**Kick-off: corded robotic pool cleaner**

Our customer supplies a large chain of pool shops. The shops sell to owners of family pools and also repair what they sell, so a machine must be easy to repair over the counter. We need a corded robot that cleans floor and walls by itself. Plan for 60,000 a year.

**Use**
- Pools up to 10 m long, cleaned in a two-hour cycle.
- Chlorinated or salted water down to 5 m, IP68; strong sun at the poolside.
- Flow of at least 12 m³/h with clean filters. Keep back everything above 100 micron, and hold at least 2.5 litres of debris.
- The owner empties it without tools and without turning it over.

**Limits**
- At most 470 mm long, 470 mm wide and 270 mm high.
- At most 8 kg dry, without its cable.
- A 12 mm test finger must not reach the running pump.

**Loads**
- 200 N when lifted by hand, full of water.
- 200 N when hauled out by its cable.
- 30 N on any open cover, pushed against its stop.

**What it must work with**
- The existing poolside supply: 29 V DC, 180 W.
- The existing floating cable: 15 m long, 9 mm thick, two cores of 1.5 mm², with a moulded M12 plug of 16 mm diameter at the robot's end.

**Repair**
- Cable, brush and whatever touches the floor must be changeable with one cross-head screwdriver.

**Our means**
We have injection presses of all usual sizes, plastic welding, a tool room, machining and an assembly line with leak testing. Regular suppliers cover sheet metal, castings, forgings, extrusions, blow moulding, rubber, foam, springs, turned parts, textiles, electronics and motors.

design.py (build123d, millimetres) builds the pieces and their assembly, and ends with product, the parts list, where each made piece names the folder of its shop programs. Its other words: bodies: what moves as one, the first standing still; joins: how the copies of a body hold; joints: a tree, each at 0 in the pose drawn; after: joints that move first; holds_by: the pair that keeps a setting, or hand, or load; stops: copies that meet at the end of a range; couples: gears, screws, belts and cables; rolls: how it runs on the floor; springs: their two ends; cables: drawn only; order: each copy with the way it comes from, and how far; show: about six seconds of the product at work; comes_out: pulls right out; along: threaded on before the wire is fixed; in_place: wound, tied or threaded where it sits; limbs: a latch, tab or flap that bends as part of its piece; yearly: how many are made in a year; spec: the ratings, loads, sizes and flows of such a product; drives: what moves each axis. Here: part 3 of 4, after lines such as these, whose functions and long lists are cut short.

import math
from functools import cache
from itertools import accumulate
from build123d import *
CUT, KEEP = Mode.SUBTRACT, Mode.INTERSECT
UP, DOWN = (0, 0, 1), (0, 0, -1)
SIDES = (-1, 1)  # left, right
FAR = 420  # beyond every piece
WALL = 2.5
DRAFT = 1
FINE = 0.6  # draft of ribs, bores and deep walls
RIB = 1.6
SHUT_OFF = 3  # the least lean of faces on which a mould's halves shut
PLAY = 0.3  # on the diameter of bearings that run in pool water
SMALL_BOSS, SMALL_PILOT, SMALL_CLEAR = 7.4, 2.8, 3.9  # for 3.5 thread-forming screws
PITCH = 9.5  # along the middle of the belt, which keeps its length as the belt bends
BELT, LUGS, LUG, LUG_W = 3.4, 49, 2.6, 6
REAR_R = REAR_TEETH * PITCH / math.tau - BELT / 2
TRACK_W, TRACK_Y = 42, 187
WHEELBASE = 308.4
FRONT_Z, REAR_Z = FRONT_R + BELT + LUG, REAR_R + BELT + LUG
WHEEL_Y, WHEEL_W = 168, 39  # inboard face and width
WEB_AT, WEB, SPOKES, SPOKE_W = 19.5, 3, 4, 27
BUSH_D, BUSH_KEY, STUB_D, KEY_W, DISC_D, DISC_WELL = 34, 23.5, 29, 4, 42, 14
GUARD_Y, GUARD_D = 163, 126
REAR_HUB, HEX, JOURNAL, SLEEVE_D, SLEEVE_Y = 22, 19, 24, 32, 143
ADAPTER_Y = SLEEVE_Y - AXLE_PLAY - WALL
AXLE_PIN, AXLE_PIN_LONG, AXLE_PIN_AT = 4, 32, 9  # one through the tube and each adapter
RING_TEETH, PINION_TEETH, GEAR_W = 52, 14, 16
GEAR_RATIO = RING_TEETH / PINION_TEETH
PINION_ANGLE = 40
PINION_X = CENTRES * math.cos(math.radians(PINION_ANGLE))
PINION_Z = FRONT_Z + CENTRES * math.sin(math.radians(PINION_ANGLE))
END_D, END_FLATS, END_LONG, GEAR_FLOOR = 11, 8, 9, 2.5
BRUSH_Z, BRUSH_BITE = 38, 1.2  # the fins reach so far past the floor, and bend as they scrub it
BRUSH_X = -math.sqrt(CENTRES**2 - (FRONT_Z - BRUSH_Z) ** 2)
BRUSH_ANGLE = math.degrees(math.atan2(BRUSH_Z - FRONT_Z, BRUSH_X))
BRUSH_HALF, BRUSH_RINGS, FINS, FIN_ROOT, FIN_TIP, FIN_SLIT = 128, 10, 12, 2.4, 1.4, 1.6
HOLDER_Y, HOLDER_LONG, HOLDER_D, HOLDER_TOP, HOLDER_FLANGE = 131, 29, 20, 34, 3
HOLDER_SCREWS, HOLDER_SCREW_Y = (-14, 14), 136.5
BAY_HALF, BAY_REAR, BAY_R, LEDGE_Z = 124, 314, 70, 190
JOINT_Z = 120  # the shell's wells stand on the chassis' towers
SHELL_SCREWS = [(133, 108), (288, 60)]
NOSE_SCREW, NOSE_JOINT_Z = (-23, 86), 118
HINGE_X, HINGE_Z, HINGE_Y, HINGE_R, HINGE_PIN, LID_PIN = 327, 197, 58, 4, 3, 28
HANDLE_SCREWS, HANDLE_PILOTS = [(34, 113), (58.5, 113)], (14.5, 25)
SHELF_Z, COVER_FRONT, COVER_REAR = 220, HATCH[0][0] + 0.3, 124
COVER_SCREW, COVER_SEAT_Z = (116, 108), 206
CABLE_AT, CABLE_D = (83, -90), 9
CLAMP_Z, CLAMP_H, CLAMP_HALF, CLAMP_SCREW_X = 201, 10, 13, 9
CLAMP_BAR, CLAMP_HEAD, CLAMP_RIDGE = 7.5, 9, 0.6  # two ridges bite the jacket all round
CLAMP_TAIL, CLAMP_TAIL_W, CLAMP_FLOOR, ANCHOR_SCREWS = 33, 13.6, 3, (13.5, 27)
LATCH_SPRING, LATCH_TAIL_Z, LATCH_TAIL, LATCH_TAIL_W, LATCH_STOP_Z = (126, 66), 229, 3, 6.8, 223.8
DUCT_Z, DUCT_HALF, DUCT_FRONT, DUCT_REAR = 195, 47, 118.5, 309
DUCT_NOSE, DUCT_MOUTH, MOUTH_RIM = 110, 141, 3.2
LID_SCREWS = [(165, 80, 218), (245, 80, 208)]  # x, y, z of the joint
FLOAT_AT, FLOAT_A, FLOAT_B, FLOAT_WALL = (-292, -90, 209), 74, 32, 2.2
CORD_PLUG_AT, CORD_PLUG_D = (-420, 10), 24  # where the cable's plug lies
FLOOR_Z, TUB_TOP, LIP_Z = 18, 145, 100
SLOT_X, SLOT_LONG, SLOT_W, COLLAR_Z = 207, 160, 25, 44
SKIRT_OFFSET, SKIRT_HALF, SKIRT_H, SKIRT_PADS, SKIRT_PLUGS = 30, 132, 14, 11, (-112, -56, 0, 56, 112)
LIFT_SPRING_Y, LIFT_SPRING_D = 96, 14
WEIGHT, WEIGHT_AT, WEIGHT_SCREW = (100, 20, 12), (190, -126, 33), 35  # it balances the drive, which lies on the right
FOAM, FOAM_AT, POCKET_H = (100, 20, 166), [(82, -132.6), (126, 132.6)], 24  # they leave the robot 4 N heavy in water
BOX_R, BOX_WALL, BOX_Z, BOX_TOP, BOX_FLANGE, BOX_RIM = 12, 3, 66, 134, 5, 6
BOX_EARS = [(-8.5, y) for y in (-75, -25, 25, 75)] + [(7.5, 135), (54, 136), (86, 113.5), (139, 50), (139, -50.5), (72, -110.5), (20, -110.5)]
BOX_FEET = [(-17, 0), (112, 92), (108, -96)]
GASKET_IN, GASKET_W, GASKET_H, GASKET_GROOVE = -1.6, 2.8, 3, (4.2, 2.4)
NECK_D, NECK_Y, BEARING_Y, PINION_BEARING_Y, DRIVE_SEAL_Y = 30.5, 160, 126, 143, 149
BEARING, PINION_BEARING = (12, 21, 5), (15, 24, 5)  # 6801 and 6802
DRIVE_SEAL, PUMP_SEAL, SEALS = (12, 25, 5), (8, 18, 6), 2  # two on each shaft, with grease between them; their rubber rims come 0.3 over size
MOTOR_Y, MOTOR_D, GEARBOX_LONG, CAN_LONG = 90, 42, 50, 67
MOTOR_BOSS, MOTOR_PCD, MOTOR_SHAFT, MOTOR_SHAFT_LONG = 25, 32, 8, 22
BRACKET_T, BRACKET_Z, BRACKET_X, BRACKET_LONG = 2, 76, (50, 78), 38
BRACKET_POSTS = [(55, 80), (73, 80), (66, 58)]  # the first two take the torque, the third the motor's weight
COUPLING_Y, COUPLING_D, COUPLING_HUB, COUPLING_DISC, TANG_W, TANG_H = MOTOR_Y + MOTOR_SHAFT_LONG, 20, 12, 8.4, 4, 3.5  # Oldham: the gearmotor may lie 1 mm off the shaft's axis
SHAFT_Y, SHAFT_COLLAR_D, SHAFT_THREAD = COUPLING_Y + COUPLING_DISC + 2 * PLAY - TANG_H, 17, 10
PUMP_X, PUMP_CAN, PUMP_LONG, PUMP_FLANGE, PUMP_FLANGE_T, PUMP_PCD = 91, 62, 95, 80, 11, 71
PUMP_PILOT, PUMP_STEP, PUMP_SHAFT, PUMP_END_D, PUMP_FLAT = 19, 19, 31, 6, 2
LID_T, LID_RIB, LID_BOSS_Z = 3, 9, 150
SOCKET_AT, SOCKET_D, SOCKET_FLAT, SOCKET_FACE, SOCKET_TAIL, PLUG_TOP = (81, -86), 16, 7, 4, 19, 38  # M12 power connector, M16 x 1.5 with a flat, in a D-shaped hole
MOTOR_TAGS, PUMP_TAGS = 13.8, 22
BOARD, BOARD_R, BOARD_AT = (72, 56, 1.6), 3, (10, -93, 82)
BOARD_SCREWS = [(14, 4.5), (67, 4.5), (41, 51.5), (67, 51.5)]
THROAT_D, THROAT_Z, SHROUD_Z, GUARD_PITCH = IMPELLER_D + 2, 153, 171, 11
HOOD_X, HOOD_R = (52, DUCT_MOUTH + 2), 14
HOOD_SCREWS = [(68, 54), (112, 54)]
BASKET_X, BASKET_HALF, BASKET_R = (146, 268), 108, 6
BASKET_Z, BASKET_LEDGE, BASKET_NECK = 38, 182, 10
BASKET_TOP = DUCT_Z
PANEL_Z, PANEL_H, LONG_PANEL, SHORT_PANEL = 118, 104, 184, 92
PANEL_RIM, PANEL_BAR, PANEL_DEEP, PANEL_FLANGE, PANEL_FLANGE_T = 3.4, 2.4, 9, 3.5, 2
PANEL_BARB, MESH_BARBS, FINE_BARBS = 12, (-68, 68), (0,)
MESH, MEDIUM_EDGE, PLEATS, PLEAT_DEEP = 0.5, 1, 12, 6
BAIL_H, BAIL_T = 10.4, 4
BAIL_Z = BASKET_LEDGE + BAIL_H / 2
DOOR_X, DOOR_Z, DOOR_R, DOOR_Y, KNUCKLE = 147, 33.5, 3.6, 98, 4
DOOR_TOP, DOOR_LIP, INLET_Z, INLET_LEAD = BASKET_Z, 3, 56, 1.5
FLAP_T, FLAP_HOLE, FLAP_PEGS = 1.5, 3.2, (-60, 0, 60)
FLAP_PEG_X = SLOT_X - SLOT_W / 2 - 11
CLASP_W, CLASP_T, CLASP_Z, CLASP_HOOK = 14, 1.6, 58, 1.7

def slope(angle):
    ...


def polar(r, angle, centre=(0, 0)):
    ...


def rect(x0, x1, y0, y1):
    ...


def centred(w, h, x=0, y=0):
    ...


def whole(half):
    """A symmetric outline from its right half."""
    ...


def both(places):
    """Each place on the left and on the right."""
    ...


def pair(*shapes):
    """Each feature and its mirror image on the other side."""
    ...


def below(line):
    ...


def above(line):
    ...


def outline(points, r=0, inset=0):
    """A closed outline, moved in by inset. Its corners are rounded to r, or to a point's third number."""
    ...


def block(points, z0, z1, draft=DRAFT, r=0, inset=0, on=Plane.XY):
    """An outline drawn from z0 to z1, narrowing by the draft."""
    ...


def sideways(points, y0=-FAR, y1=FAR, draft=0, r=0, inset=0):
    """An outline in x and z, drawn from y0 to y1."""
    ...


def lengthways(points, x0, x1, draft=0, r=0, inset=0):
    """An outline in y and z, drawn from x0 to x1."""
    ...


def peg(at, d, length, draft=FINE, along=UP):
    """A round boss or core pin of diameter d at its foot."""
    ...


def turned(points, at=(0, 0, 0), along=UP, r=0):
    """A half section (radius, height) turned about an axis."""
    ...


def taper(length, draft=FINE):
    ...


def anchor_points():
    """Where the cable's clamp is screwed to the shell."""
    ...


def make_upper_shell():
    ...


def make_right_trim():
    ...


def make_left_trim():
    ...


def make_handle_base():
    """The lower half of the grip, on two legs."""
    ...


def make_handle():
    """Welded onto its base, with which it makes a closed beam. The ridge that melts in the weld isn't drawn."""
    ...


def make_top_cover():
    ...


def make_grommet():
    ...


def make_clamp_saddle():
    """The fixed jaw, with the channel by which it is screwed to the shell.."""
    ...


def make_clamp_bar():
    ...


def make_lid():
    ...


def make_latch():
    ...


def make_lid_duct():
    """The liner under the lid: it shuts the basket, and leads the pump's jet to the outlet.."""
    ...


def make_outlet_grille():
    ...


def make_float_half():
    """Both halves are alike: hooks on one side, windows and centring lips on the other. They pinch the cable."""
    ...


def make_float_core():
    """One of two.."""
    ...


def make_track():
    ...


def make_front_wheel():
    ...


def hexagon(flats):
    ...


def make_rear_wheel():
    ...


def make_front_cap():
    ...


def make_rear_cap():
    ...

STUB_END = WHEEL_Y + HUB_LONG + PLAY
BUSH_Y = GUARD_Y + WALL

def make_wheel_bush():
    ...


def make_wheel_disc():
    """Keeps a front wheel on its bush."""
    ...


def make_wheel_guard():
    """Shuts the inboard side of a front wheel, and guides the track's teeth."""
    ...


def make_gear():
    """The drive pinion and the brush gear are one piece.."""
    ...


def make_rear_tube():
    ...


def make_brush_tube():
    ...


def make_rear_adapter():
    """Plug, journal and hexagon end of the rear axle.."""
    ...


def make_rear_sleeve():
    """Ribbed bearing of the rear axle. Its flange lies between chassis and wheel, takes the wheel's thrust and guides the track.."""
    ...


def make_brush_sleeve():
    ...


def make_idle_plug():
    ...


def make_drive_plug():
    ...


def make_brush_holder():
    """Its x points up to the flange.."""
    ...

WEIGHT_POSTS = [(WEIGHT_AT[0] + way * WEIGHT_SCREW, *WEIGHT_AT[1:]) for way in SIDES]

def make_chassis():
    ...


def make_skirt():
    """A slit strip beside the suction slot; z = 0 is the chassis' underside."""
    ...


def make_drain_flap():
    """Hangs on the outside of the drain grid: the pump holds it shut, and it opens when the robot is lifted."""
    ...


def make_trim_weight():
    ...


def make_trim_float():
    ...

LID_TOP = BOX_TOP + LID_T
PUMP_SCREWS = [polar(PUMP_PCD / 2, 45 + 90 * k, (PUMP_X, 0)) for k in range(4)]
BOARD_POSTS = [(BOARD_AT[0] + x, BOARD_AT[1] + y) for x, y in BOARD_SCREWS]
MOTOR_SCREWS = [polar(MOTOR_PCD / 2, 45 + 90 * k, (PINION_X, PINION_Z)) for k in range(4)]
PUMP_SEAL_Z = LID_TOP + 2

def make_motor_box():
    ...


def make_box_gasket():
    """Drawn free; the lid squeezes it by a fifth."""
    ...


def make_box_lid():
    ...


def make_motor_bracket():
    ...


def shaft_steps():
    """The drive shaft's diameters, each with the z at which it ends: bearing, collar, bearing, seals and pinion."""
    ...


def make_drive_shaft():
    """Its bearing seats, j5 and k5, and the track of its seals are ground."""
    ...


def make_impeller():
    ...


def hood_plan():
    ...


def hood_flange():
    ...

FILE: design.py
def make_pump_shroud():
    r = THROAT_D / 2
    with BuildPart() as shroud:
        extrude(Plane.XY.offset(SHROUD_Z) * hood_flange(), WALL, UP)
        add([peg((PUMP_X, 0, SHROUD_Z), THROAT_D + 2 * WALL + 0.4, THROAT_Z - SHROUD_Z)] + [peg((x, y, SHROUD_Z), SMALL_BOSS + 1.4, LID_BOSS_Z - SHROUD_Z) for x, y in both(HOOD_SCREWS)])
        bar = block(rect(r + 1.2, r + 3.9, -1.1, 1.1), SHROUD_Z, LID_TOP + 2, FINE).moved(Location((PUMP_X, 0, 0)))  # the bars keep fingers from the impeller
        add([bar.rotate(Axis((PUMP_X, 0, 0), UP), angle) for angle in range(0, 360, 15) if angle % 90 != 45])
        add(turned([(0, THROAT_Z), (r + 1.5, THROAT_Z), (r + 0.2, THROAT_Z + 3), (r, SHROUD_Z + WALL), (0, SHROUD_Z + WALL)], (PUMP_X, 0, 0)), mode=CUT)
        for y in (GUARD_PITCH * (k - 2.5) for k in range(6)):  # vanes over the throat: they guard it too, and take the swirl out of the jet
            vane = centred(2 * math.sqrt(r**2 - (abs(y) - 1) ** 2) + 2, 2, PUMP_X, y)
            add([block(vane, SHROUD_Z + WALL - 0.2, z, FINE) for z in (SHROUD_Z, SHROUD_Z + 6.5)])
        add([peg((x, y, LID_BOSS_Z), SMALL_CLEAR, SHROUD_Z + WALL - LID_BOSS_Z, -FINE) for x, y in both(HOOD_SCREWS)], mode=CUT)
    return shroud.part


def hood_form(under):
    top = DUCT_Z - 0.5
    with BuildPart() as form:
        add(block(hood_plan(), SHROUD_Z, top + 2, DRAFT, HOOD_R, under))
        add(sideways(below([(0, SHROUD_Z - 8, 0), (PUMP_X + 8, top, 30), (FAR, top, 0)]), inset=under), mode=KEEP)
    return form.part


def make_pump_hood():
    foot = SHROUD_Z + WALL
    with BuildPart() as hood:
        add(hood_form(0))
        add(block(centred(FAR, FAR), SHROUD_Z - 1, foot + WALL, 0), mode=CUT)
        extrude(Plane.XY.offset(foot) * hood_flange(), WALL, UP)
        add(hood_form(2.2), mode=CUT)
        with BuildSketch(Plane.XY.offset(DUCT_Z)):
            add(Face(outline(whole([(DUCT_NOSE + MOUTH_RIM, DUCT_HALF - MOUTH_RIM, 3), (DUCT_MOUTH - 1, DUCT_HALF - MOUTH_RIM, HOOD_R - 3)]))))
        extrude(amount=-4, mode=CUT)
        add([peg((x, y, foot), SMALL_CLEAR, WALL, 0) for x, y in both(HOOD_SCREWS)], mode=CUT)
    return hood.part


def make_control_board():
    with BuildPart() as board:
        with BuildSketch():
            RectangleRounded(*BOARD[:2], BOARD_R, align=(Align.MIN, Align.MIN))
            with Locations(*BOARD_SCREWS):
                Circle(1.6, mode=CUT)
        extrude(amount=BOARD[2])
    return board.part


# Filter basket

BASKET_MID = sum(BASKET_X) / 2
BASKET = rect(*BASKET_X, -BASKET_HALF, BASKET_HALF)
PANEL_SEAT = -WALL - taper(WALL)  # the inner face of a wall


def basket_form(under):
    with BuildPart() as form:
        add(block(BASKET, BASKET_Z - under, BASKET_LEDGE - under, FINE, BASKET_R, under))
        add(block(BASKET, BASKET_LEDGE - 5, BASKET_TOP + under, FINE, BASKET_NECK + 4, BASKET_NECK + under))
    return form.part


def basket_wall(angle):
    """The plane of the wall that faces that way, at the middle of its window; z points outward, y up."""
    out = Vector(*polar(1, angle))
    reach = (BASKET_HALF if angle % 180 else (BASKET_X[1] - BASKET_X[0]) / 2) - taper(PANEL_Z - BASKET_Z)
    return Plane(Vector(BASKET_MID, 0, PANEL_Z) + out * reach, x_dir=Vector(UP).cross(out), z_dir=out + Vector(0, 0, slope(FINE)))


def basket_side_cores(angle):
    """All that is cored through the wall that faces that way."""
    wall = basket_wall(angle)
    out = Vector(*polar(1, angle))
    cores = [block(centred(SHORT_PANEL if angle % 180 else LONG_PANEL, PANEL_H), -WALL - 1, 3, 0, 3, -0.15, Plane(wall.origin, x_dir=wall.x_dir, z_dir=out))]
    if angle % 180:
        cores.append(peg((DOOR_X, out.Y * (DOOR_Y - 0.1), DOOR_Z), HINGE_PIN + 0.25, 14, 0, out))
    else:
        cores.append(peg(Vector(BASKET_MID, 0, BAIL_Z) + out * (BASKET_X[1] - BASKET_MID - BASKET_NECK - WALL - 0.5), HINGE_PIN + 0.25, 14, 0, out))
    if angle == 0:
        cores.append(lengthways(rect(-CLASP_W / 2 - 0.5, CLASP_W / 2 + 0.5, CLASP_Z - 0.05, CLASP_Z + 4.2), BASKET_X[1] - CLASP_HOOK - 0.05, BASKET_X[1] + 3))  # blind, so that no sand passes
    return cores


def door_knuckle(y0, y1, way):
    """A knuckle of the floor's hinge; way 1 hangs from the frame, -1 belongs to the floor."""
    far = BASKET_Z if way > 0 else DOOR_TOP - 1
    shape = [(DOOR_X - DOOR_R, DOOR_Z - DOOR_R, DOOR_R - 0.1), (DOOR_X + DOOR_R, DOOR_Z - DOOR_R, DOOR_R - 0.1), (DOOR_X + DOOR_R, far, 0), (DOOR_X - DOOR_R, far if way > 0 else DOOR_Z + DOOR_R, 0 if way > 0 else DOOR_R - 0.1)]
    return sideways(shape, y0, y1)


@cache
def make_basket_frame():
    with BuildPart() as frame:
        add(basket_form(0))
        add(pair(block(rect(DOOR_X - DOOR_R, DOOR_X + DOOR_R, BASKET_HALF - 3, BASKET_HALF), BASKET_Z, BASKET_Z + 8)))  # the knuckles' roots
        add(basket_form(WALL), mode=CUT)
        add(pair(door_knuckle(BASKET_HALF - 3, BASKET_HALF, 1)))
        add([core for angle in range(0, 360, 90) for core in basket_side_cores(angle)], mode=CUT)
    return frame.part


def make_basket_handle():
    """Folded about its x axis onto the frame's ledge."""
    inner, reach, h = BASKET_X[1] - BASKET_MID - BASKET_NECK + 0.4, BASKET_HALF - BASKET_NECK + 0.6, BAIL_H / 2
    plan = [(-inner, -h - 2, 0), (inner, -h - 2, 0), (inner, reach, 4), (-inner, reach, 4)]
    with BuildPart() as bail:
        add([block(plan, 0, way * h, FINE, inset=-BAIL_T) for way in SIDES])
        add(block(rect(-inner + 12, inner - 12, reach + 1, reach + BAIL_T + 3), -1.3, 1.3, 0, 2))  # finger rib
        add([block(plan[2:] + [(-inner, -FAR, 0), (inner, -FAR, 0)], 0, way * h, -FINE) for way in SIDES], mode=CUT)
        add(lengthways([(-h, h + 1, 0), (-h, -h - 0.01, h), (FAR, -h - 0.01, 0), (FAR, h + 1, 0)], -FAR, FAR), mode=KEEP)  # the square corner stops it upright
        add(peg((-FAR / 2, 0, 0), HINGE_PIN - 0.08, FAR, 0, (1, 0, 0)), mode=CUT)
    return bail.part


def door_pins():
    return pair(peg((DOOR_X, BASKET_HALF - 3.3 - 2 * KNUCKLE, DOOR_Z), HINGE_PIN - 0.08, 20, 0, (0, 1, 0)))


def round_slot(out, z0, z1, draft=FINE):
    """The suction slot's outline, so much larger all round."""
    return block(centred(SLOT_W, SLOT_LONG, SLOT_X), z0, z1, draft, 4, -out)


def clasp_sides():
    """The clasp's width: it narrows from its root, as does the core that forms its barb."""
    under = DOOR_TOP - WALL
    return block(centred(20, CLASP_W, BASKET_X[1]), under, CLASP_Z + 11, SHUT_OFF, inset=-taper(CLASP_Z - under, SHUT_OFF))


def clasp_core():
    """The room under the clasp's barb, which is cored through the floor."""
    under, x = DOOR_TOP - WALL, BASKET_X[1] + 0.2
    return sideways([(x - CLASP_HOOK - taper(CLASP_Z - under, SHUT_OFF), under), (x + 0.25, under), (x, CLASP_Z), (x - CLASP_HOOK, CLASP_Z)]) & clasp_sides()


@cache
def make_basket_floor():
    under, x, near = DOOR_TOP - WALL, BASKET_X[1] + 0.2, BASKET_HALF - 3.3
    plan = whole([(DOOR_X, near, 0), (DOOR_X + DOOR_R + 1, near, 0), (DOOR_X + DOOR_R + 1, BASKET_HALF, 1), (BASKET_X[1], BASKET_HALF, BASKET_R)])
    bore, lip = WALL + 0.15, DOOR_TOP + DOOR_LIP
    with BuildPart() as floor:
        add(block(plan, under, DOOR_TOP, 0))
        add(block(rect(DOOR_X + 6, BASKET_X[1] - 3, -BASKET_HALF + 1, BASKET_HALF - 1), under, DOOR_Z - DOOR_R, r=4) - block(rect(DOOR_X + 6, BASKET_X[1] - 3, -BASKET_HALF + 1, BASKET_HALF - 1), under, DOOR_Z - DOOR_R, -DRAFT, 4, RIB + 0.2))
        add(block(BASKET, DOOR_TOP, lip, 8, BASKET_R, WALL + 0.15) - block(BASKET, DOOR_TOP, lip, -DRAFT, BASKET_R, WALL + 2.2))  # this lip stands inside the walls, which the floor shuts on
        add([round_slot(bore + WALL, under, COLLAR_Z + WALL), round_slot(WALL + 0.3, COLLAR_Z, INLET_Z)])  # the step in the inlet sits on the chassis' collar
        add([peg((FLAP_PEG_X, y, INLET_Z), 6, under - INLET_Z, -FINE) for y in FLAP_PEGS])
        stud = [(0, 0), (1.8, 0), (1.8, FLAP_T), (2, FLAP_T + 0.3), (2, FLAP_T + 0.8), (1.3, FLAP_T + 2), (0, FLAP_T + 2)]  # the flap is stretched over its head
        add([turned(stud, (FLAP_PEG_X, y, INLET_Z)) for y in FLAP_PEGS])
        add(pair(door_knuckle(near - 2 * KNUCKLE + 1, near, -1)))
        back = x + CLASP_T + 0.4
        add(block(rect(x - 4, back, -CLASP_W / 2 - 4, CLASP_W / 2 + 4), under, DOOR_TOP, 0))
        add([round_slot(bore, under, COLLAR_Z), round_slot(bore + INLET_LEAD, under, under + INLET_LEAD + 0.2, 45), round_slot(0.3, COLLAR_Z, INLET_Z)], mode=CUT)
        add([clasp_core(), *door_pins()], mode=CUT)
        clasp = [(x + 0.25, under), (back, under), (x + CLASP_T, CLASP_Z + 10), (x + 0.8, CLASP_Z + 10), (x, CLASP_Z + 3.9), (x - CLASP_HOOK, CLASP_Z + 0.8), (x - CLASP_HOOK, CLASP_Z), (x, CLASP_Z)]
        add(sideways(clasp) & clasp_sides())
        add([peg((FLAP_PEG_X, y, under), 3, 16) for y in FLAP_PEGS], mode=CUT)
    return floor.part


def inlet_flap():
    """The outline of the inlet's flap."""
    return rect(SLOT_X - SLOT_W / 2 - 17, SLOT_X + SLOT_W / 2 + 7, -SLOT_LONG / 2 - 7, SLOT_LONG / 2 + 7)


def make_inlet_flap():
    with BuildPart() as flap:
        with BuildSketch():
            add(Face(outline(inlet_flap(), 5)))
            with Locations(*[(FLAP_PEG_X, y) for y in FLAP_PEGS]):
                Circle(FLAP_HOLE / 2, mode=CUT)
        extrude(amount=FLAP_T)
    return flap.part

def panel_body(width, barbs):
    """A filter panel before its windows are cut; z points out of the basket. It goes in from inside, and the flow presses its flange on the wall. The barbs only keep it there."""
    plan, edge = centred(width, PANEL_H), PANEL_H / 2
    barb = [(-1.8, 0.1), (0, 0.1), (0.5, 0.35), (0.5, 0.55), (-0.1, 1.6), (-1.7, 1.6)]
    with BuildPart() as body:
        add([block(plan, PANEL_SEAT, z, FINE, 3) for z in (0.1, -PANEL_DEEP)])
        add(block(plan, PANEL_SEAT, PANEL_SEAT - PANEL_FLANGE_T, DRAFT, 3, -PANEL_FLANGE))
        add([lengthways([(way * (edge + y), z) for y, z in barb], x - PANEL_BARB / 2, x + PANEL_BARB / 2) for x in barbs for way in SIDES])
    return body.part


def panel_windows(width, columns):
    """The outlines of a panel's windows, in two rows."""
    w, h = (width - 2 * PANEL_RIM + PANEL_BAR) / columns, (PANEL_H - 2 * PANEL_RIM + PANEL_BAR) / 2
    return [centred(w - PANEL_BAR, h - PANEL_BAR, (k - (columns - 1) / 2) * w, way * h / 2) for k in range(columns) for way in SIDES]


def make_mesh():
    with BuildPart() as mesh:
        with BuildSketch(Plane.XY.offset(-PANEL_DEEP)):
            RectangleRounded(LONG_PANEL, PANEL_H, 3)
        extrude(amount=MESH)
    return mesh.part


def make_mesh_panel():
    """The melt soaks into the mesh, which lies on the inner face, so that the bars stand behind it."""
    with BuildPart() as panel:
        add(panel_body(LONG_PANEL, MESH_BARBS))
        add([block(window, -PANEL_DEEP, 0.1, -FINE, 2) for window in panel_windows(LONG_PANEL, 4)], mode=CUT)
        add(make_mesh(), mode=CUT)
    return panel.part


def pleat_line(lift):
    wide, top = SHORT_PANEL - 2 * MEDIUM_EDGE - 1, (PLEAT_DEEP - PANEL_DEEP) / 2
    return [(wide * (k / (2 * PLEATS) - 0.5), top + lift - PLEAT_DEEP * (k % 2)) for k in range(2 * PLEATS + 1)]


def make_pleats():
    with BuildPart() as pleats:
        add(sideways(pleat_line(MESH) + pleat_line(-MESH)[::-1], MEDIUM_EDGE + 0.5 - PANEL_H / 2, PANEL_H / 2 - MEDIUM_EDGE - 0.5))
    return pleats.part


def fine_frame():
    with BuildPart() as frame:
        add(panel_body(SHORT_PANEL, FINE_BARBS))
        for window in panel_windows(SHORT_PANEL, 1):  # drafted from the pleats to both faces
            add(block(window, 0.1, -PANEL_DEEP, FINE, 1) & sideways(above(pleat_line(0))), mode=CUT)
            add(block(window, -PANEL_DEEP, 0.1, FINE, 1) & sideways(below(pleat_line(0))), mode=CUT)
    return frame.part


def make_fine_panel():
    with BuildPart() as panel:
        add(fine_frame())
        add(make_pleats(), mode=CUT)
    return panel.part


# Bought parts


def make_tapping_screw(d, length):
    with BuildPart() as screw:
        with BuildSketch(Plane.XZ):
            Polygon((0, -length), (0.1 * d, -length), (d / 2, 0.8 * d - length), (d / 2, 0), (0.95 * d, 0), (0.95 * d, 0.46 * d), (0.62 * d, 0.83 * d), (0, 0.83 * d), align=None)
        revolve(axis=Axis.Z)
        with BuildSketch(Plane.XY.offset(0.83 * d)):
            Rectangle(d, 0.2 * d)
            Rectangle(0.2 * d, d)
        extrude(amount=-0.45 * d, mode=CUT)
    return screw.part


def make_pan_screw(d, length, head, height):
    with BuildPart() as screw:
        with BuildSketch(Plane.XZ):
            Polygon((0, -length), (0.39 * d, -length), (d / 2, 0.12 * d - length), (d / 2, 0), (head / 2, 0), (head / 2, 0.45 * height), (0.3 * head, height), (0, height), align=None)
        revolve(axis=Axis.Z)
        with BuildSketch(Plane.XY.offset(height)):
            Rectangle(d, 0.2 * d)
            Rectangle(0.2 * d, d)
        extrude(amount=-0.45 * d, mode=CUT)
    return screw.part


def make_set_screw():
    with BuildPart() as screw:
        Cylinder(2, 5, align=(Align.CENTER, Align.CENTER, Align.MAX))
        chamfer(screw.edges().group_by(Axis.Z)[0], 0.45)
        with BuildSketch():
            RegularPolygon(1, 6, major_radius=False)
        extrude(amount=-1.95, mode=CUT)
    return screw.part


def make_pin(length):
    """Its knurl, 0.2 over size, isn't drawn."""
    with BuildPart() as pin:
        Cylinder(HINGE_PIN / 2, length, align=(Align.CENTER, Align.CENTER, Align.MIN))
        chamfer(pin.edges().filter_by(GeomType.CIRCLE), 0.3)
    return pin.part


def make_spring_pin():
    """ISO 8752, as fitted; its slot lies in the line of the load."""
    with BuildPart() as pin:
        Cylinder(AXLE_PIN / 2, AXLE_PIN_LONG)
        chamfer(pin.edges().filter_by(GeomType.CIRCLE), 0.4)
        Cylinder(AXLE_PIN / 2 - 0.8, AXLE_PIN_LONG, mode=CUT)
        Box(AXLE_PIN, 0.5, AXLE_PIN_LONG, align=(Align.MIN, Align.CENTER, Align.CENTER), mode=CUT)
    return pin.part


def make_coupling_hub():
    """z = 0 is the face from which its tenon stands."""
    with BuildPart() as hub:
        Cylinder(COUPLING_D / 2, COUPLING_HUB, align=(Align.CENTER, Align.CENTER, Align.MAX))
        chamfer(hub.edges().group_by(Axis.Z)[0], 0.4)
        with BuildSketch():
            Circle(COUPLING_D / 2)
            Rectangle(TANG_W, COUPLING_D, mode=KEEP)
        extrude(amount=TANG_H)
        Cylinder(MOTOR_SHAFT / 2, 2 * COUPLING_HUB, mode=CUT)
        add(peg((0, 0, -COUPLING_HUB / 2), 4, COUPLING_D, 0, (1, 0, 0)), mode=CUT)
    return hub.part


def make_coupling_disc():
    """Its two slots cross: one takes the hub's tenon, the other the drive shaft's tang."""
    wide, deep = TANG_W + 0.06, TANG_H - 0.1
    with BuildPart() as disc:
        Cylinder(COUPLING_D / 2, COUPLING_DISC, align=(Align.CENTER, Align.CENTER, Align.MIN))
        Box(wide, COUPLING_D, 2 * deep, mode=CUT)
        with Locations((0, 0, COUPLING_DISC)):
            Box(COUPLING_D, wide, 2 * deep, mode=CUT)
    return disc.part


def make_ring(bore, outside, width):
    """A bearing's ring, or a coil spring at its fitted length."""
    with BuildPart() as ring:
        with BuildSketch():
            Circle(outside / 2)
            Circle(bore / 2, mode=CUT)
        extrude(amount=width)
    return ring.part


def make_shaft_seal(d, outside, w):
    r, h = d / 2, (outside - d) / 2
    ring = [(0.93, 0), (1, 0.1), (1, 0.9), (0.93, 1), (0.76, 1), (0.72, 0.95), (0.72, 0.28)]
    lip = [(0.3, 0.28), (0.25, 0.42), (0.3, 0.56), (0.3, 0.76), (0.36, 0.8), (0.36, 0.88), (0.3, 0.95), (0.23, 0.95), (0, 0.72), (0.205, 0.28), (0.22, 0)]
    with BuildPart() as seal:
        with BuildSketch(Plane.XZ):
            Polygon(*[(r + a * h, b * w) for a, b in ring], *[(r + a * w, b * w) for a, b in lip], align=None)
            with Locations((r + 0.34 * w, 0.66 * w)):
                Circle(0.07 * w)  # garter spring
        revolve(axis=Axis.Z)
    return seal.part


def make_gearbox():
    with BuildPart() as box:
        Cylinder(MOTOR_D / 2, GEARBOX_LONG, align=(Align.CENTER, Align.CENTER, Align.MAX))
        chamfer(box.edges().filter_by(GeomType.CIRCLE), 0.4)
        Cylinder(MOTOR_BOSS / 2, 2.5, align=(Align.CENTER, Align.CENTER, Align.MIN))
        with PolarLocations(MOTOR_PCD / 2, 4, 45):
            Cylinder(2, 16, mode=CUT)
        Cylinder(MOTOR_SHAFT / 2 + 0.1, 16, mode=CUT)
    return box.part


def make_traction_motor():
    end = -GEARBOX_LONG - CAN_LONG
    with BuildPart() as motor:
        with Locations((0, 0, end + CAN_LONG / 2)):
            Cylinder(MOTOR_D / 2 - 0.1, CAN_LONG)
        fillet(motor.edges().group_by(Axis.Z)[0], 1.2)
        with Locations((0, 0, end - 1)):
            Cylinder(6.7, 2)  # rear bearing
        with Locations(*[(way * MOTOR_TAGS, 0, end - 2.5) for way in SIDES]):
            Box(0.5, 3.8, 7)  # terminals
    return motor.part


def make_gearbox_shaft():
    with BuildPart() as shaft:
        with Locations((0, 0, (MOTOR_SHAFT_LONG - 8) / 2)):
            Cylinder(MOTOR_SHAFT / 2, MOTOR_SHAFT_LONG + 8)
        chamfer(shaft.edges().group_by(Axis.Z)[-1], 0.4)
        with Locations((MOTOR_SHAFT - 1, 0, MOTOR_SHAFT_LONG - 8)):
            Box(MOTOR_SHAFT, MOTOR_SHAFT, 16, mode=CUT)  # the flat
    return shaft.part


def make_pump_motor():
    can = PUMP_CAN / 2
    with BuildPart() as motor:
        add(turned([(0, -PUMP_LONG - 10, 0), (13.5, -PUMP_LONG - 10, 2), (13.5, -PUMP_LONG, 0), (can, -PUMP_LONG, 4), (can, -PUMP_FLANGE_T, 0), (PUMP_FLANGE / 2, -PUMP_FLANGE_T, 0), (PUMP_FLANGE / 2, 0, 0), (PUMP_PILOT / 2, 0, 0), (PUMP_PILOT / 2, 2.5, 0), (0, 2.5, 0)]))
        with PolarLocations(PUMP_PCD / 2, 4, 45):
            Cylinder(2, 2 * PUMP_FLANGE_T, mode=CUT)
        Cylinder(PUMP_SEAL[0] / 2 + 0.1, 40, mode=CUT)
        with Locations(*[(way * 5, -can - 1.5, -PUMP_TAGS) for way in SIDES]):
            Box(0.8, 7, 4.8)  # terminals
    return motor.part


def make_pump_shaft():
    with BuildPart() as shaft:
        add(turned([(0, -20), (PUMP_SEAL[0] / 2, -20), (PUMP_SEAL[0] / 2, PUMP_STEP - 1), (PUMP_SEAL[0] / 2 - 0.4, PUMP_STEP), (PUMP_END_D / 2, PUMP_STEP), (PUMP_END_D / 2, PUMP_SHAFT - 0.1), (0, PUMP_SHAFT - 0.1)]))
        add([block(rect(PUMP_FLAT, 5, -5, 5), PUMP_STEP, PUMP_SHAFT, 0), peg((0, 0, PUMP_SHAFT), 3, -9, 0)], mode=CUT)
    return shaft.part


def make_supply_plug():
    """It screws onto the socket of the poolside supply."""
    r = CORD_PLUG_D / 2
    with BuildPart() as plug:
        add(turned([(CABLE_D / 2, 0, 0), (6, 0, 0.5), (8.5, 22, 6), (8.5, 42, 0), (r, 42, 1), (r, 58, 1), (9, 58, 0), (9, 47, 0), (0, 47, 0), (0, 12, 0), (CABLE_D / 2, 12, 0)]))
        with Locations(*both([(0, 3, 51)])):
            Cylinder(1.2, 9)  # two poles
    return plug.part


def make_cable_socket():
    """Panel socket of the M12 connector; its O-ring lies in a groove under the flange."""
    r = SOCKET_D / 2
    with BuildPart() as socket:
        add(turned([(0, 4 - SOCKET_TAIL), (r, 4 - SOCKET_TAIL), (r, 1.2), (r + 2, 1.2), (r + 2, 0), (r + 3, 0), (r + 3, SOCKET_FACE), (6, SOCKET_FACE), (6, SOCKET_FACE - 9), (0, SOCKET_FACE - 9)]))
        add(block(rect(-r, r, SOCKET_FLAT, r), 0, -SOCKET_TAIL, 0), mode=CUT)
        with Locations(*[(way * 2, 0, 2 - SOCKET_TAIL) for way in SIDES]):
            Cylinder(1, 4)  # solder cups
    return socket.part


def make_socket_ring():
    with BuildPart() as ring:
        Torus(SOCKET_D / 2 + 0.75, 0.75)
    return ring.part


def make_cable_plug():
    """Moulded onto the cable, which its boot grips; z = 0 is the socket's face."""
    with BuildPart() as plug:
        add(turned([(0, -8, 0), (6, -8, 0), (6, 0, 0), (8, 0, 0.5), (8, 11, 0.5), (7.2, 11, 0), (7.2, 26, 3), (5.6, PLUG_TOP, 0.5), (CABLE_D / 2, PLUG_TOP, 0), (CABLE_D / 2, PLUG_TOP - 12, 0), (0, PLUG_TOP - 12, 0)]))
    return plug.part


def make_socket_nut():
    with BuildPart() as nut:
        add(block(hexagon(19), -LID_T, -LID_T - 3, 0, 1.5))
        Cylinder(SOCKET_D / 2, 40, mode=CUT)
    return nut.part


# Where everything lies


def axle(x, z, y, angle=0):
    """A round piece on a cross axle: its z points outboard, its x at that angle above the rearward."""
    return Plane((x, y, z), x_dir=(math.cos(math.radians(angle)), 0, math.sin(math.radians(angle))), z_dir=(0, math.copysign(1, y), 0)).location


def facing(at, way=UP):
    return Plane(at, z_dir=way).location


FRONT_ANGLE = -90  # a gap between its ribs, and one of the ring's, lies at the bottom
REAR_ANGLE = -90 - math.degrees(WHEELBASE % PITCH / (REAR_R + BELT / 2))


def meshed(angle):
    """How a gear stands whose axis lies at that angle in the ring: of its teeth, the one nearest to upright."""
    step = 360 / PINION_TEETH
    return 90 + (angle + (FRONT_ANGLE - angle) * GEAR_RATIO - 90 + step / 2) % step - step / 2


SHAFT_TURN, BRUSH_TURN = meshed(PINION_ANGLE), meshed(BRUSH_ANGLE)
SET_WAY = (math.cos(math.radians(SHAFT_TURN)), 0, math.sin(math.radians(SHAFT_TURN)))
AXLE_PIN_WAY = (math.cos(math.radians(REAR_ANGLE)), 0, math.sin(math.radians(REAR_ANGLE)))
FLOOR_TOP = FLOOR_Z + WALL
IMPELLER_Z = BOX_TOP + PUMP_STEP
LIFT_SPRING = dict(wire=1, outer=LIFT_SPRING_D, active_coils=5, free_length=26, fitted_length=DOOR_TOP - WALL - FLOOR_TOP)
CATCH_SPRING = dict(wire=0.55, outer=6.2, active_coils=18, free_length=38, fitted_length=LATCH_TAIL_Z - DUCT_Z - WALL)
BAIL_PIN = BASKET_X[1] - BASKET_MID - BASKET_NECK + 0.4 + BAIL_T


def make_spring(sizes):
    return make_ring(sizes["outer"] - 2 * sizes["wire"], sizes["outer"], sizes["fitted_length"])


if __name__ == "__main__":
    track, front_wheel, rear_wheel, front_cap, rear_cap = make_track(), make_front_wheel(), make_rear_wheel(), make_front_cap(), make_rear_cap()
    bush, disc, guard, adapter, sleeve, holder = make_wheel_bush(), make_wheel_disc(), make_wheel_guard(), make_rear_adapter(), make_rear_sleeve(), make_brush_holder()
    skirt, foam, mesh, mesh_panel, pleats, fine_panel = make_skirt(), make_trim_float(), make_mesh(), make_mesh_panel(), make_pleats(), make_fine_panel()
    lift_spring, latch_spring, long_pin, pin, short_pin = make_spring(LIFT_SPRING), make_spring(CATCH_SPRING), make_pin(LID_PIN), make_pin(12), make_pin(8)
    screw, small_screw, board_screw = make_tapping_screw(4.2, 16), make_tapping_screw(3.5, 13), make_tapping_screw(2.9, 9.5)
    long_screw, hood_screw = (make_tapping_screw(3.5, length) for length in (22, 38))
    brush_ring, axle_pin, clamp_screw, drive_seal, pump_seal = make_brush_sleeve(), make_spring_pin(), make_tapping_screw(3.5, 16), make_shaft_seal(*DRIVE_SEAL), make_shaft_seal(*PUMP_SEAL)
    float_half, float_core, motor_screw = make_float_half(), make_float_core(), make_pan_screw(4, 8, 8, 3.1)
    gearmotor, pump, inlet = axle(PINION_X, PINION_Z, MOTOR_Y), Location((PUMP_X, 0, BOX_TOP)), Location((*SOCKET_AT, LID_TOP))

    assembly = Compound(children=[
        Location() * make_chassis(),  # Chassis-1
        Location() * make_upper_shell(),  # Upper shell-1
        Location() * make_left_trim(),  # Left trim-1
        Location() * make_right_trim(),  # Right trim-1
        Location() * make_top_cover(),  # Top cover-1
        Location() * make_handle(),  # Handle-1
        Location() * make_handle_base(),  # Handle base-1
        Location((*CABLE_AT, CLAMP_Z)) * make_clamp_saddle(),  # Clamp saddle-1
        Location((*CABLE_AT, CLAMP_Z)) * make_clamp_bar(),  # Clamp bar-1
        Location((*CABLE_AT, SHELF_Z)) * make_grommet(),  # Grommet-1
        Location() * make_lid(),  # Lid-1
        Location() * make_latch(),  # Latch-1
        Location() * make_lid_duct(),  # Lid duct-1
        Location() * make_outlet_grille(),  # Outlet grille-1
        *[Location((x, y, DUCT_Z + WALL)) * latch_spring for x, y in both([LATCH_SPRING])],  # Latch spring
        *[axle(HINGE_X, HINGE_Z, side * (HINGE_Y - LID_PIN / 2)) * long_pin for side in SIDES],  # Lid pin
        *[Location(FLOAT_AT, (turn, 0, 0)) * float_half for turn in (0, 180)],  # Float half
        *[Location(FLOAT_AT, (turn, 0, 0)) * float_core for turn in (0, 180)],  # Float core
        facing((*CORD_PLUG_AT, CORD_PLUG_D / 2), (0, 1, 0)) * make_supply_plug(),  # Supply plug-1
        *[Location((0, side * TRACK_Y, 0)) * track for side in SIDES],  # Track
        *[axle(0, FRONT_Z, side * WHEEL_Y, FRONT_ANGLE) * front_wheel for side in SIDES],  # Front wheel
        *[axle(0, FRONT_Z, side * (WHEEL_Y + WHEEL_W), FRONT_ANGLE + 180 / SPOKES) * front_cap for side in SIDES],  # Front cap
        *[axle(0, FRONT_Z, side * BUSH_Y) * bush for side in SIDES],  # Wheel bush
        *[axle(0, FRONT_Z, side * STUB_END) * disc for side in SIDES],  # Wheel disc
        *[axle(0, FRONT_Z, side * GUARD_Y) * guard for side in SIDES],  # Wheel guard
        *[axle(WHEELBASE, REAR_Z, side * WHEEL_Y, REAR_ANGLE) * rear_wheel for side in SIDES],  # Rear wheel
        *[axle(WHEELBASE, REAR_Z, side * (WHEEL_Y + WHEEL_W), REAR_ANGLE) * rear_cap for side in SIDES],  # Rear cap
        *[axle(WHEELBASE, REAR_Z, side * ADAPTER_Y, REAR_ANGLE) * adapter for side in SIDES],  # Rear adapter
        *[axle(WHEELBASE, REAR_Z, side * SLEEVE_Y) * sleeve for side in SIDES],  # Rear sleeve
        axle(WHEELBASE, REAR_Z, 0, REAR_ANGLE) * make_rear_tube(),  # Rear tube-1
        *[axle(WHEELBASE, REAR_Z, side * (ADAPTER_Y - AXLE_PIN_AT), REAR_ANGLE) * Rot(0, 90, 0) * axle_pin for side in SIDES],  # Axle pin
        axle(BRUSH_X, BRUSH_Z, 0, BRUSH_TURN) * make_brush_tube(),  # Brush tube-1
        *[axle(BRUSH_X, BRUSH_Z, BRUSH_HALF * ((2 * k + 1) / BRUSH_RINGS - 1)) * brush_ring for k in range(BRUSH_RINGS)],  # Brush sleeve
        axle(BRUSH_X, BRUSH_Z, -BRUSH_HALF, BRUSH_TURN) * make_idle_plug(),  # Idle plug-1
        axle(BRUSH_X, BRUSH_Z, BRUSH_HALF, BRUSH_TURN) * make_drive_plug(),  # Drive plug-1
        *[axle(BRUSH_X, BRUSH_Z, side * HOLDER_Y, 90) * holder for side in SIDES],  # Brush holder
        axle(PINION_X, PINION_Z, WHEEL_Y, SHAFT_TURN) * make_gear(),  # Gear-1
        axle(BRUSH_X, BRUSH_Z, WHEEL_Y, BRUSH_TURN) * make_gear(),  # Gear-2
        *[Location((SLOT_X + way * SKIRT_OFFSET, 0, FLOOR_Z), (0, 0, 90 - 90 * way)) * skirt for way in SIDES],  # Skirt
        Location() * make_drain_flap(),  # Drain flap-1
        Location(WEIGHT_AT) * make_trim_weight(),  # Trim weight-1
        *[Location((*at, FLOOR_TOP)) * foam for at in FOAM_AT],  # Trim float
        *[Location((SLOT_X, side * LIFT_SPRING_Y, FLOOR_TOP)) * lift_spring for side in SIDES],  # Lift spring
        Location() * make_motor_box(),  # Motor box-1
        Location((0, 0, BOX_TOP - GASKET_GROOVE[1])) * make_box_gasket(),  # Box gasket-1
        Location() * make_box_lid(),  # Box lid-1
        Location() * make_motor_bracket(),  # Motor bracket-1
        gearmotor * make_gearbox(),  # Gearbox-1
        gearmotor * make_traction_motor(),  # Traction motor-1
        axle(PINION_X, PINION_Z, MOTOR_Y, SHAFT_TURN) * make_gearbox_shaft(),  # Gearbox shaft-1
        axle(PINION_X, PINION_Z, SHAFT_Y, SHAFT_TURN) * make_drive_shaft(),  # Drive shaft-1
        axle(PINION_X, PINION_Z, COUPLING_Y, SHAFT_TURN) * make_coupling_hub(),  # Coupling hub-1
        axle(PINION_X, PINION_Z, COUPLING_Y + PLAY, SHAFT_TURN) * make_coupling_disc(),  # Coupling disc-1
        facing(Vector(PINION_X, COUPLING_Y - COUPLING_HUB / 2, PINION_Z) + Vector(SET_WAY) * MOTOR_SHAFT, SET_WAY) * make_set_screw(),  # Set screw-1
        axle(PINION_X, PINION_Z, BEARING_Y) * make_ring(BEARING[0], 14.9, BEARING[2]),  # Bearing inner ring-1
        axle(PINION_X, PINION_Z, BEARING_Y) * make_ring(15.4, *BEARING[1:]),  # Bearing outer ring-1
        axle(PINION_X, PINION_Z, PINION_BEARING_Y) * make_ring(PINION_BEARING[0], 17.9, PINION_BEARING[2]),  # Pinion bearing inner ring-1
        axle(PINION_X, PINION_Z, PINION_BEARING_Y) * make_ring(18.4, *PINION_BEARING[1:]),  # Pinion bearing outer ring-1
        *[axle(PINION_X, PINION_Z, DRIVE_SEAL_Y + k * DRIVE_SEAL[2]) * drive_seal for k in range(SEALS)],  # Drive seal
        pump * make_pump_motor(),  # Pump motor-1
        pump * make_pump_shaft(),  # Pump shaft-1
        *[Location((PUMP_X, 0, PUMP_SEAL_Z + k * PUMP_SEAL[2])) * pump_seal for k in range(SEALS)],  # Pump seal
        Location((PUMP_X, 0, IMPELLER_Z)) * make_impeller(),  # Impeller-1
        Location() * make_pump_shroud(),  # Pump shroud-1
        Location() * make_pump_hood(),  # Pump hood-1
        Location(BOARD_AT) * make_control_board(),  # Control board-1
        inlet * make_cable_socket(),  # Cable socket-1
        Location((*SOCKET_AT, LID_TOP + 0.6)) * make_socket_ring(),  # Socket ring-1
        inlet * make_socket_nut(),  # Socket nut-1
        Location((*SOCKET_AT, LID_TOP + SOCKET_FACE)) * make_cable_plug(),  # Cable plug-1
        Location() * make_basket_frame(),  # Basket frame-1
        Location() * make_basket_floor(),  # Basket floor-1
        Location((BASKET_MID, 0, BAIL_Z)) * make_basket_handle(),  # Basket handle-1
        Location((0, 0, INLET_Z)) * make_inlet_flap(),  # Inlet flap-1
        *[basket_wall(angle).location * mesh_panel for angle in (0, 180)],  # Mesh panel
        *[basket_wall(angle).location * mesh for angle in (0, 180)],  # Mesh
        *[basket_wall(angle).location * fine_panel for angle in (270, 90)],  # Fine panel
        *[basket_wall(angle).location * pleats for angle in (270, 90)],  # Pleats
        *[axle(DOOR_X, DOOR_Z, side * (BASKET_HALF - 12)) * pin for side in SIDES],  # Floor pin
        *[facing((BASKET_MID + way * (BAIL_PIN - 8), 0, BAIL_Z), (way, 0, 0)) * short_pin for way in SIDES],  # Handle pin
        *[axle(0, FRONT_Z, side * (STUB_END - DISC_WELL + WALL)) * screw for side in SIDES],  # Front wheel screw
        *[axle(WHEELBASE, REAR_Z, side * (WHEEL_Y + REAR_HUB + WEB)) * screw for side in SIDES],  # Rear wheel screw
        axle(BRUSH_X, BRUSH_Z, WHEEL_Y + END_LONG + GEAR_FLOOR) * screw,  # Brush gear screw-1
        axle(PINION_X, PINION_Z, WHEEL_Y + END_LONG + GEAR_FLOOR) * make_pan_screw(4, 10, 8, 3.1),  # Pinion screw-1
        *[facing((x, y, JOINT_Z + WALL)) * screw for x, y in both(SHELL_SCREWS)],  # Shell screw
        *[facing((x, y, NOSE_JOINT_Z - WALL), DOWN) * screw for x, y in both([NOSE_SCREW])],  # Nose screw
        *[facing((x, y, COVER_SEAT_Z + WALL)) * screw for x, y in both([COVER_SCREW])],  # Cover screw
        *[facing((x, y, LEDGE_Z - WALL), DOWN) * screw for x, y in both(HANDLE_SCREWS)],  # Handle screw
        *[facing((x, y, z + CLAMP_FLOOR)) * screw for x, y, z in anchor_points()],  # Anchor screw
        *[facing((CABLE_AT[0] + way * CLAMP_SCREW_X, CABLE_AT[1] + CLAMP_BAR, CLAMP_Z + CLAMP_H / 2), (0, 1, 0)) * clamp_screw for way in SIDES],  # Clamp screw
        *[facing((x, y, BOX_TOP)) * screw for x, y in BOX_FEET],  # Unit screw
        *[facing((x, y, LID_TOP)) * small_screw for x, y in BOX_EARS],  # Box screw
        *[facing((x, y, BRACKET_Z + BRACKET_T)) * small_screw for x, y in BRACKET_POSTS],  # Bracket screw
        *[facing((x, y, z - WALL), DOWN) * small_screw for x, y, z in both(LID_SCREWS)],  # Duct screw
        *[facing((BRUSH_X + dx, side * HOLDER_SCREW_Y, BRUSH_Z + HOLDER_TOP - HOLDER_FLANGE), DOWN) * small_screw for side in SIDES for dx in HOLDER_SCREWS],  # Holder screw
        *[facing((x, y, z + WEIGHT[2])) * long_screw for x, y, z in WEIGHT_POSTS],  # Weight screw
        *[facing((x, y, BOX_TOP - PUMP_FLANGE_T), DOWN) * long_screw for x, y in PUMP_SCREWS],  # Pump screw
        *[facing((x, y, SHROUD_Z + 2 * WALL)) * hood_screw for x, y in both(HOOD_SCREWS)],  # Hood screw
        *[facing((x, y, BOARD_AT[2] + BOARD[2])) * board_screw for x, y in BOARD_POSTS],  # Board screw
        *[axle(x, z, MOTOR_Y + BRACKET_T) * motor_screw for x, z in MOTOR_SCREWS],  # Motor screw
        facing((PUMP_X, 0, BOX_TOP + PUMP_SHAFT + 2)) * make_pan_screw(3, 8, 5.6, 2.4),  # Impeller screw-1
    ])


GREY, DARK, WHITE, BLUE, DEEP_BLUE = "#74777f plastic", "#3a3e45 plastic", "#ecebee plastic", "#00a9e6 plastic", "#0a78bd plastic"
PALE, BLACK, NATURAL, ACETAL, STAINLESS = "#dcdedc plastic", "#232427 plastic", "#f1f0e8 plastic", "acetal (POM)", "stainless steel 316"
GEARMOTOR, PUMP_MOTOR = "planetary gear motor 42 mm, 24 V, 110 rpm, 2.7 N m", "brushed DC pump motor 62 mm, 24 V, 75 W, 2800 rpm, 0.26 N m, ball bearings"
COUPLING = "Oldham coupling 20 mm, one set-screw hub with bore 8 and acetal disc, 3 N m"
SOCKET = "circular power socket M12 T, panel, front mount M16 x 1.5 with flat, stainless, IP68, 63 V, 12 A, with nut"
PBT = "PBT-GF30"
ACROSS, BASKET_LIFT, CLASP_OPEN = [0, 1, 0], 210, 6


def made(kinds):
    return {name: {"folder": name.lower().replace(" ", "_"), "material": material, "finish": finish} for name, (material, finish) in kinds.items()}


def screws(size, *names):
    return {f"{name} screw": {"bought": size, "material": STAINLESS, "finish": "stainless steel"} for name in names}


def thread(d, pitch, start, end, male=False):
    return {"male": male, "d": d, "pitch": pitch, "from": list(start), "to": list(end)}


def copies(name, count=2):
    return [f"{name}-{k + 1}" for k in range(count)]


def put(names, way=UP, travel=40):
    return {"put": [names] if isinstance(names, str) else names, "from": list(way), "travel": travel}


def from_sides(name, travel=60):
    return [put(f"{name}-{k + 1}", (0, side, 0), travel) for k, side in enumerate(SIDES)]


def hinge(name, on, at, axis=ACROSS, **more):
    return {"name": name, "type": "hinge", "on": on, "moves": name, "at": list(at), "axis": list(axis), **more}


def lead(colour, *points, d=2.2):
    return {"d": d, "finish": f"{colour} plastic", "through": [["frame", list(at), list(way)] for at, way in points]}


def on_board(x, y, above_it):
    return BOARD_AT[0] + x, BOARD_AT[1] + y, BOARD_AT[2] + BOARD[2] + above_it


PLUGS = {"supply": (52, 7, 3.96, 11), "drive": (26.5, 48, 3, 10), "pump": (49.2, 48, 5.5, 13)}  # x and y of pin 1, pitch and height: JST VH, Micro-Fit 3.0 and Mini-Fit Jr.
PLUG_PINS = {name: [on_board(x + k * pitch, y, height) for k in range(2)] for name, (x, y, pitch, height) in PLUGS.items()}
MOTOR_END = MOTOR_Y - GEARBOX_LONG - CAN_LONG - 6
PLUG_END = LID_TOP + SOCKET_FACE + PLUG_TOP
FLOAT_ENDS = [(FLOAT_AT[0] + way * (FLOAT_A - 1), *FLOAT_AT[1:]) for way in SIDES]  # where the float pinches the cable
AHEAD, ASTERN = (-1, 0, 0), (1, 0, 0)

product = {
    "name": "Robotic pool cleaner",
    "yearly": 60000,
    "pieces": {
        **made({
            "Chassis": ("ASA", DARK), "Upper shell": ("ASA", GREY), "Left trim": ("ASA", BLUE), "Right trim": ("ASA", BLUE), "Top cover": ("ASA", WHITE), "Handle": ("ASA", WHITE),
            "Handle base": ("ASA", GREY), "Clamp saddle": ("PP-GF30", BLACK), "Clamp bar": ("PP-GF30", BLACK),
            "Grommet": ("rubber EPDM", "black rubber"), "Lid": ("ASA", GREY), "Latch": ("ASA", BLUE), "Lid duct": ("ASA", WHITE), "Outlet grille": ("ASA", WHITE),
            "Latch spring": (STAINLESS, "stainless steel"), "Lift spring": (STAINLESS, "stainless steel"), "Float half": ("PP", DEEP_BLUE), "Float core": ("foam", "white foam"),
            "Track": ("TPU", PALE), "Front wheel": (ACETAL, DEEP_BLUE), "Front cap": ("ASA", DEEP_BLUE), "Wheel bush": ("HDPE", NATURAL), "Wheel disc": (ACETAL, DARK), "Wheel guard": ("ASA", DARK),
            "Rear wheel": (ACETAL, DEEP_BLUE), "Rear cap": ("ASA", DEEP_BLUE), "Rear adapter": (ACETAL, DARK), "Rear sleeve": ("HDPE", NATURAL), "Rear tube": ("PVC", DARK),
            "Brush tube": ("PVC", DARK), "Brush sleeve": ("TPE", PALE), "Idle plug": (ACETAL, DARK), "Drive plug": (ACETAL, DARK), "Brush holder": (PBT, DARK), "Gear": (PBT, NATURAL),
            "Skirt": ("rubber EPDM", "black rubber"), "Drain flap": ("rubber EPDM", "black rubber"), "Trim weight": (STAINLESS, "stainless steel"), "Trim float": ("foam", "white foam"),
            "Motor box": ("PP-GF30", BLACK), "Box gasket": ("rubber NBR", "black rubber"), "Box lid": ("PP-GF30", BLACK), "Motor bracket": ("galvanised steel DX51D", "zinc steel"),
            "Impeller": ("PP-GF30", BLACK), "Pump shroud": ("PP", BLACK), "Pump hood": ("PP", BLACK), "Control board": ("FR4", "green"),
            "Basket frame": ("PP", WHITE), "Basket floor": ("PP", WHITE), "Basket handle": ("PP", WHITE), "Inlet flap": ("rubber EPDM", "black rubber"), "Mesh panel": ("PP", BLACK), "Fine panel": ("PP", BLACK),
        }),
        "Drive shaft": {"folder": "drive_shaft", "material": STAINLESS, "finish": "stainless steel",
                        "threads": [thread(4, 0.7, (0, 0, shaft_steps()[-1][1]), (0, 0, shaft_steps()[-1][1] - SHAFT_THREAD))]},
        "Coupling hub": {"bought": COUPLING, "material": "aluminium 6061-T6", "finish": "aluminium", "grams": 9, "threads": [thread(4, 0.7, (COUPLING_D / 2, 0, -COUPLING_HUB / 2), (MOTOR_SHAFT / 2, 0, -COUPLING_HUB / 2))]},
        "Coupling disc": {"bought": COUPLING, "material": ACETAL, "finish": BLACK, "grams": 3},
        "Mesh": {"bought": "polyester filter mesh 60 micron, cut to size", "material": "fabric", "finish": "white fabric", "grams": 3},
        "Pleats": {"bought": "pleated polyester filter medium 15 micron, cut to size", "material": "fabric", "finish": "white fabric", "grams": 6},
        "Gearbox": {"bought": GEARMOTOR, "material": "steel and zinc", "finish": "steel", "grams": 350, "threads": [thread(4, 0.7, (*at, 0), (*at, -8)) for at in (polar(MOTOR_PCD / 2, 45 + 90 * k) for k in range(4))]},
        "Traction motor": {"bought": GEARMOTOR, "material": "zinc steel", "finish": "grey zinc steel", "grams": 340},
        "Gearbox shaft": {"bought": GEARMOTOR, "material": "steel C45", "finish": "steel", "grams": 12},
        "Pump motor": {"bought": PUMP_MOTOR, "material": "zinc steel", "finish": "grey zinc steel", "grams": 1050},
        "Pump shaft": {"bought": PUMP_MOTOR, "material": STAINLESS, "finish": "stainless steel", "grams": 17, "threads": [thread(3, 0.5, (0, 0, PUMP_SHAFT - 0.1), (0, 0, PUMP_SHAFT - 9))]},
        "Bearing inner ring": {"bought": "BEARING 6801"},
        "Bearing outer ring": {"bought": "BEARING 6801"},
        "Pinion bearing inner ring": {"bought": "BEARING 6802"},
        "Pinion bearing outer ring": {"bought": "BEARING 6802"},
        "Drive seal": {"bought": "rotary shaft seal 12 x 25 x 5, type A, nbr, stainless spring", "material": "rubber NBR", "finish": "black rubber", "grams": 4},
        "Pump seal": {"bought": "rotary shaft seal 8 x 18 x 6, pressure type, 3 bar at 3000 rpm, nbr, stainless spring", "material": "rubber NBR", "finish": "black rubber", "grams": 3},
        "Axle pin": {"bought": "slotted spring pin ISO 8752 4 x 32, stainless A4", "material": STAINLESS, "finish": "stainless steel"},
        "Cable socket": {"bought": SOCKET, "material": STAINLESS, "finish": "stainless steel", "grams": 20, "threads": [thread(SOCKET_D, 1.5, (0, 0, 0), (0, 0, 4 - SOCKET_TAIL), True), thread(12, 1, (0, 0, SOCKET_FACE), (0, 0, SOCKET_FACE - 9))]},
        "Socket nut": {"bought": SOCKET, "material": STAINLESS, "finish": "stainless steel", "grams": 2.6, "threads": [thread(SOCKET_D, 1.5, (0, 0, -LID_T), (0, 0, -LID_T - 3))]},
        "Socket ring": {"bought": "ORING 16x1.5", "material": "rubber EPDM"},
        # Its stainless ring turns on the keyed body; the two are drawn as one
        "Cable plug": {"bought": "overmoulded circular power plug M12 T, straight, IP68, 63 V, 12 A, on 9 mm floating cable", "material": "TPU", "finish": "black plastic", "grams": 16, "threads": [thread(12, 1, (0, 0, 0), (0, 0, -8), True)]},
        "Supply plug": {"bought": "overmoulded 2-pole cable plug with coupling nut, 48 V 10 A, IP67", "material": "PVC", "finish": "black plastic", "grams": 22},
        **{f"{name} pin": {"bought": f"hinge pin 3 x {length}, knurled at one end, A4", "material": STAINLESS, "finish": "stainless steel"} for name, length in (("Lid", LID_PIN), ("Floor", 12), ("Handle", 8))},

        **screws("TAPPING 4.2x16", "Front wheel", "Rear wheel", "Brush gear", "Shell", "Nose", "Cover", "Handle", "Anchor", "Unit"),
        **screws("TAPPING 3.5x13", "Box", "Bracket", "Duct", "Holder"),
        **screws("TAPPING 3.5x16", "Clamp"), **screws("TAPPING 3.5x22", "Pump", "Weight"), **screws("TAPPING 3.5x38", "Hood"), **screws("TAPPING 2.9x9.5", "Board"),
        **screws("ISO7045 M4x8", "Motor"), **screws("ISO7045 M4x10", "Pinion"), **screws("ISO7045 M3x8", "Impeller"), **screws("ISO4026 M4x5", "Set"),  # each with a locking patch
    },
    "bodies": {
        "frame": ["Chassis-1"],
        "drive": ["Gearbox shaft-1", "Coupling hub-1", "Set screw-1", "Coupling disc-1", "Drive shaft-1", "Bearing inner ring-1", "Pinion bearing inner ring-1", "Gear-1", "Pinion screw-1"],
        "right wheel": ["Front wheel-2", "Front cap-2"],
        "left wheel": ["Front wheel-1", "Front cap-1"],
        "rear axle": ["Rear tube-1", *copies("Rear adapter"), *copies("Axle pin"), *copies("Rear wheel"), *copies("Rear cap"), *copies("Rear wheel screw")],
        "brush": ["Brush tube-1", *copies("Brush sleeve", BRUSH_RINGS), "Idle plug-1", "Drive plug-1", "Gear-2", "Brush gear screw-1"],
        "impeller": ["Pump shaft-1", "Impeller-1", "Impeller screw-1"],
        "lid": ["Lid-1", "Lid duct-1", "Outlet grille-1", *copies("Duct screw", 4), *copies("Latch spring")],
        "latch": ["Latch-1"],
        "basket": ["Basket frame-1", *copies("Mesh panel"), *copies("Mesh"), *copies("Fine panel"), *copies("Pleats")],
        "basket handle": ["Basket handle-1", *copies("Handle pin")],
        "basket floor": ["Basket floor-1", "Inlet flap-1", *copies("Floor pin")],
    },
    "joins": [
        ["Left trim-1", "Upper shell-1", "snap"], ["Right trim-1", "Upper shell-1", "snap"], ["Grommet-1", "Top cover-1", "snap"], ["Drain flap-1", "Chassis-1", "snap"],
        ["Handle-1", "Handle base-1", "weld"], ["Inlet flap-1", "Basket floor-1", "snap"], ["Float half-2", "Float half-1", "snap"],
        *[[f"{bearing} {ring} ring-1", seat, "press"] for bearing in ("Bearing", "Pinion bearing") for ring, seat in (("outer", "Motor box-1"), ("inner", "Drive shaft-1"))],
        *[[copy, "Brush tube-1", "press"] for copy in copies("Brush sleeve", BRUSH_RINGS)],
        # The brush's plugs slide onto four keys of its tube, and the holders keep them there.
        *[[copy, other, how] for name, other, how in [
            ("Drive seal", "Motor box-1", "press"), ("Pump seal", "Box lid-1", "press"), ("Axle pin", "Rear tube-1", "press"),
            ("Skirt", "Chassis-1", "snap"), ("Trim float", "Chassis-1", "press"), ("Lift spring", "Chassis-1", "press"), ("Rear sleeve", "Chassis-1", "press"), ("Lid pin", "Upper shell-1", "press"),
            ("Floor pin", "Basket floor-1", "press"), ("Handle pin", "Basket handle-1", "press"), ("Mesh panel", "Basket frame-1", "snap"), ("Fine panel", "Basket frame-1", "snap")] for copy in copies(name)],
        *[[f"{a}-{k}", f"{b}-{k}", how] for a, b, how in [("Axle pin", "Rear adapter", "press"), ("Front cap", "Front wheel", "snap"), ("Rear cap", "Rear wheel", "snap"), ("Mesh panel", "Mesh", "overmould"), ("Fine panel", "Pleats", "overmould")] for k in (1, 2)],
    ],
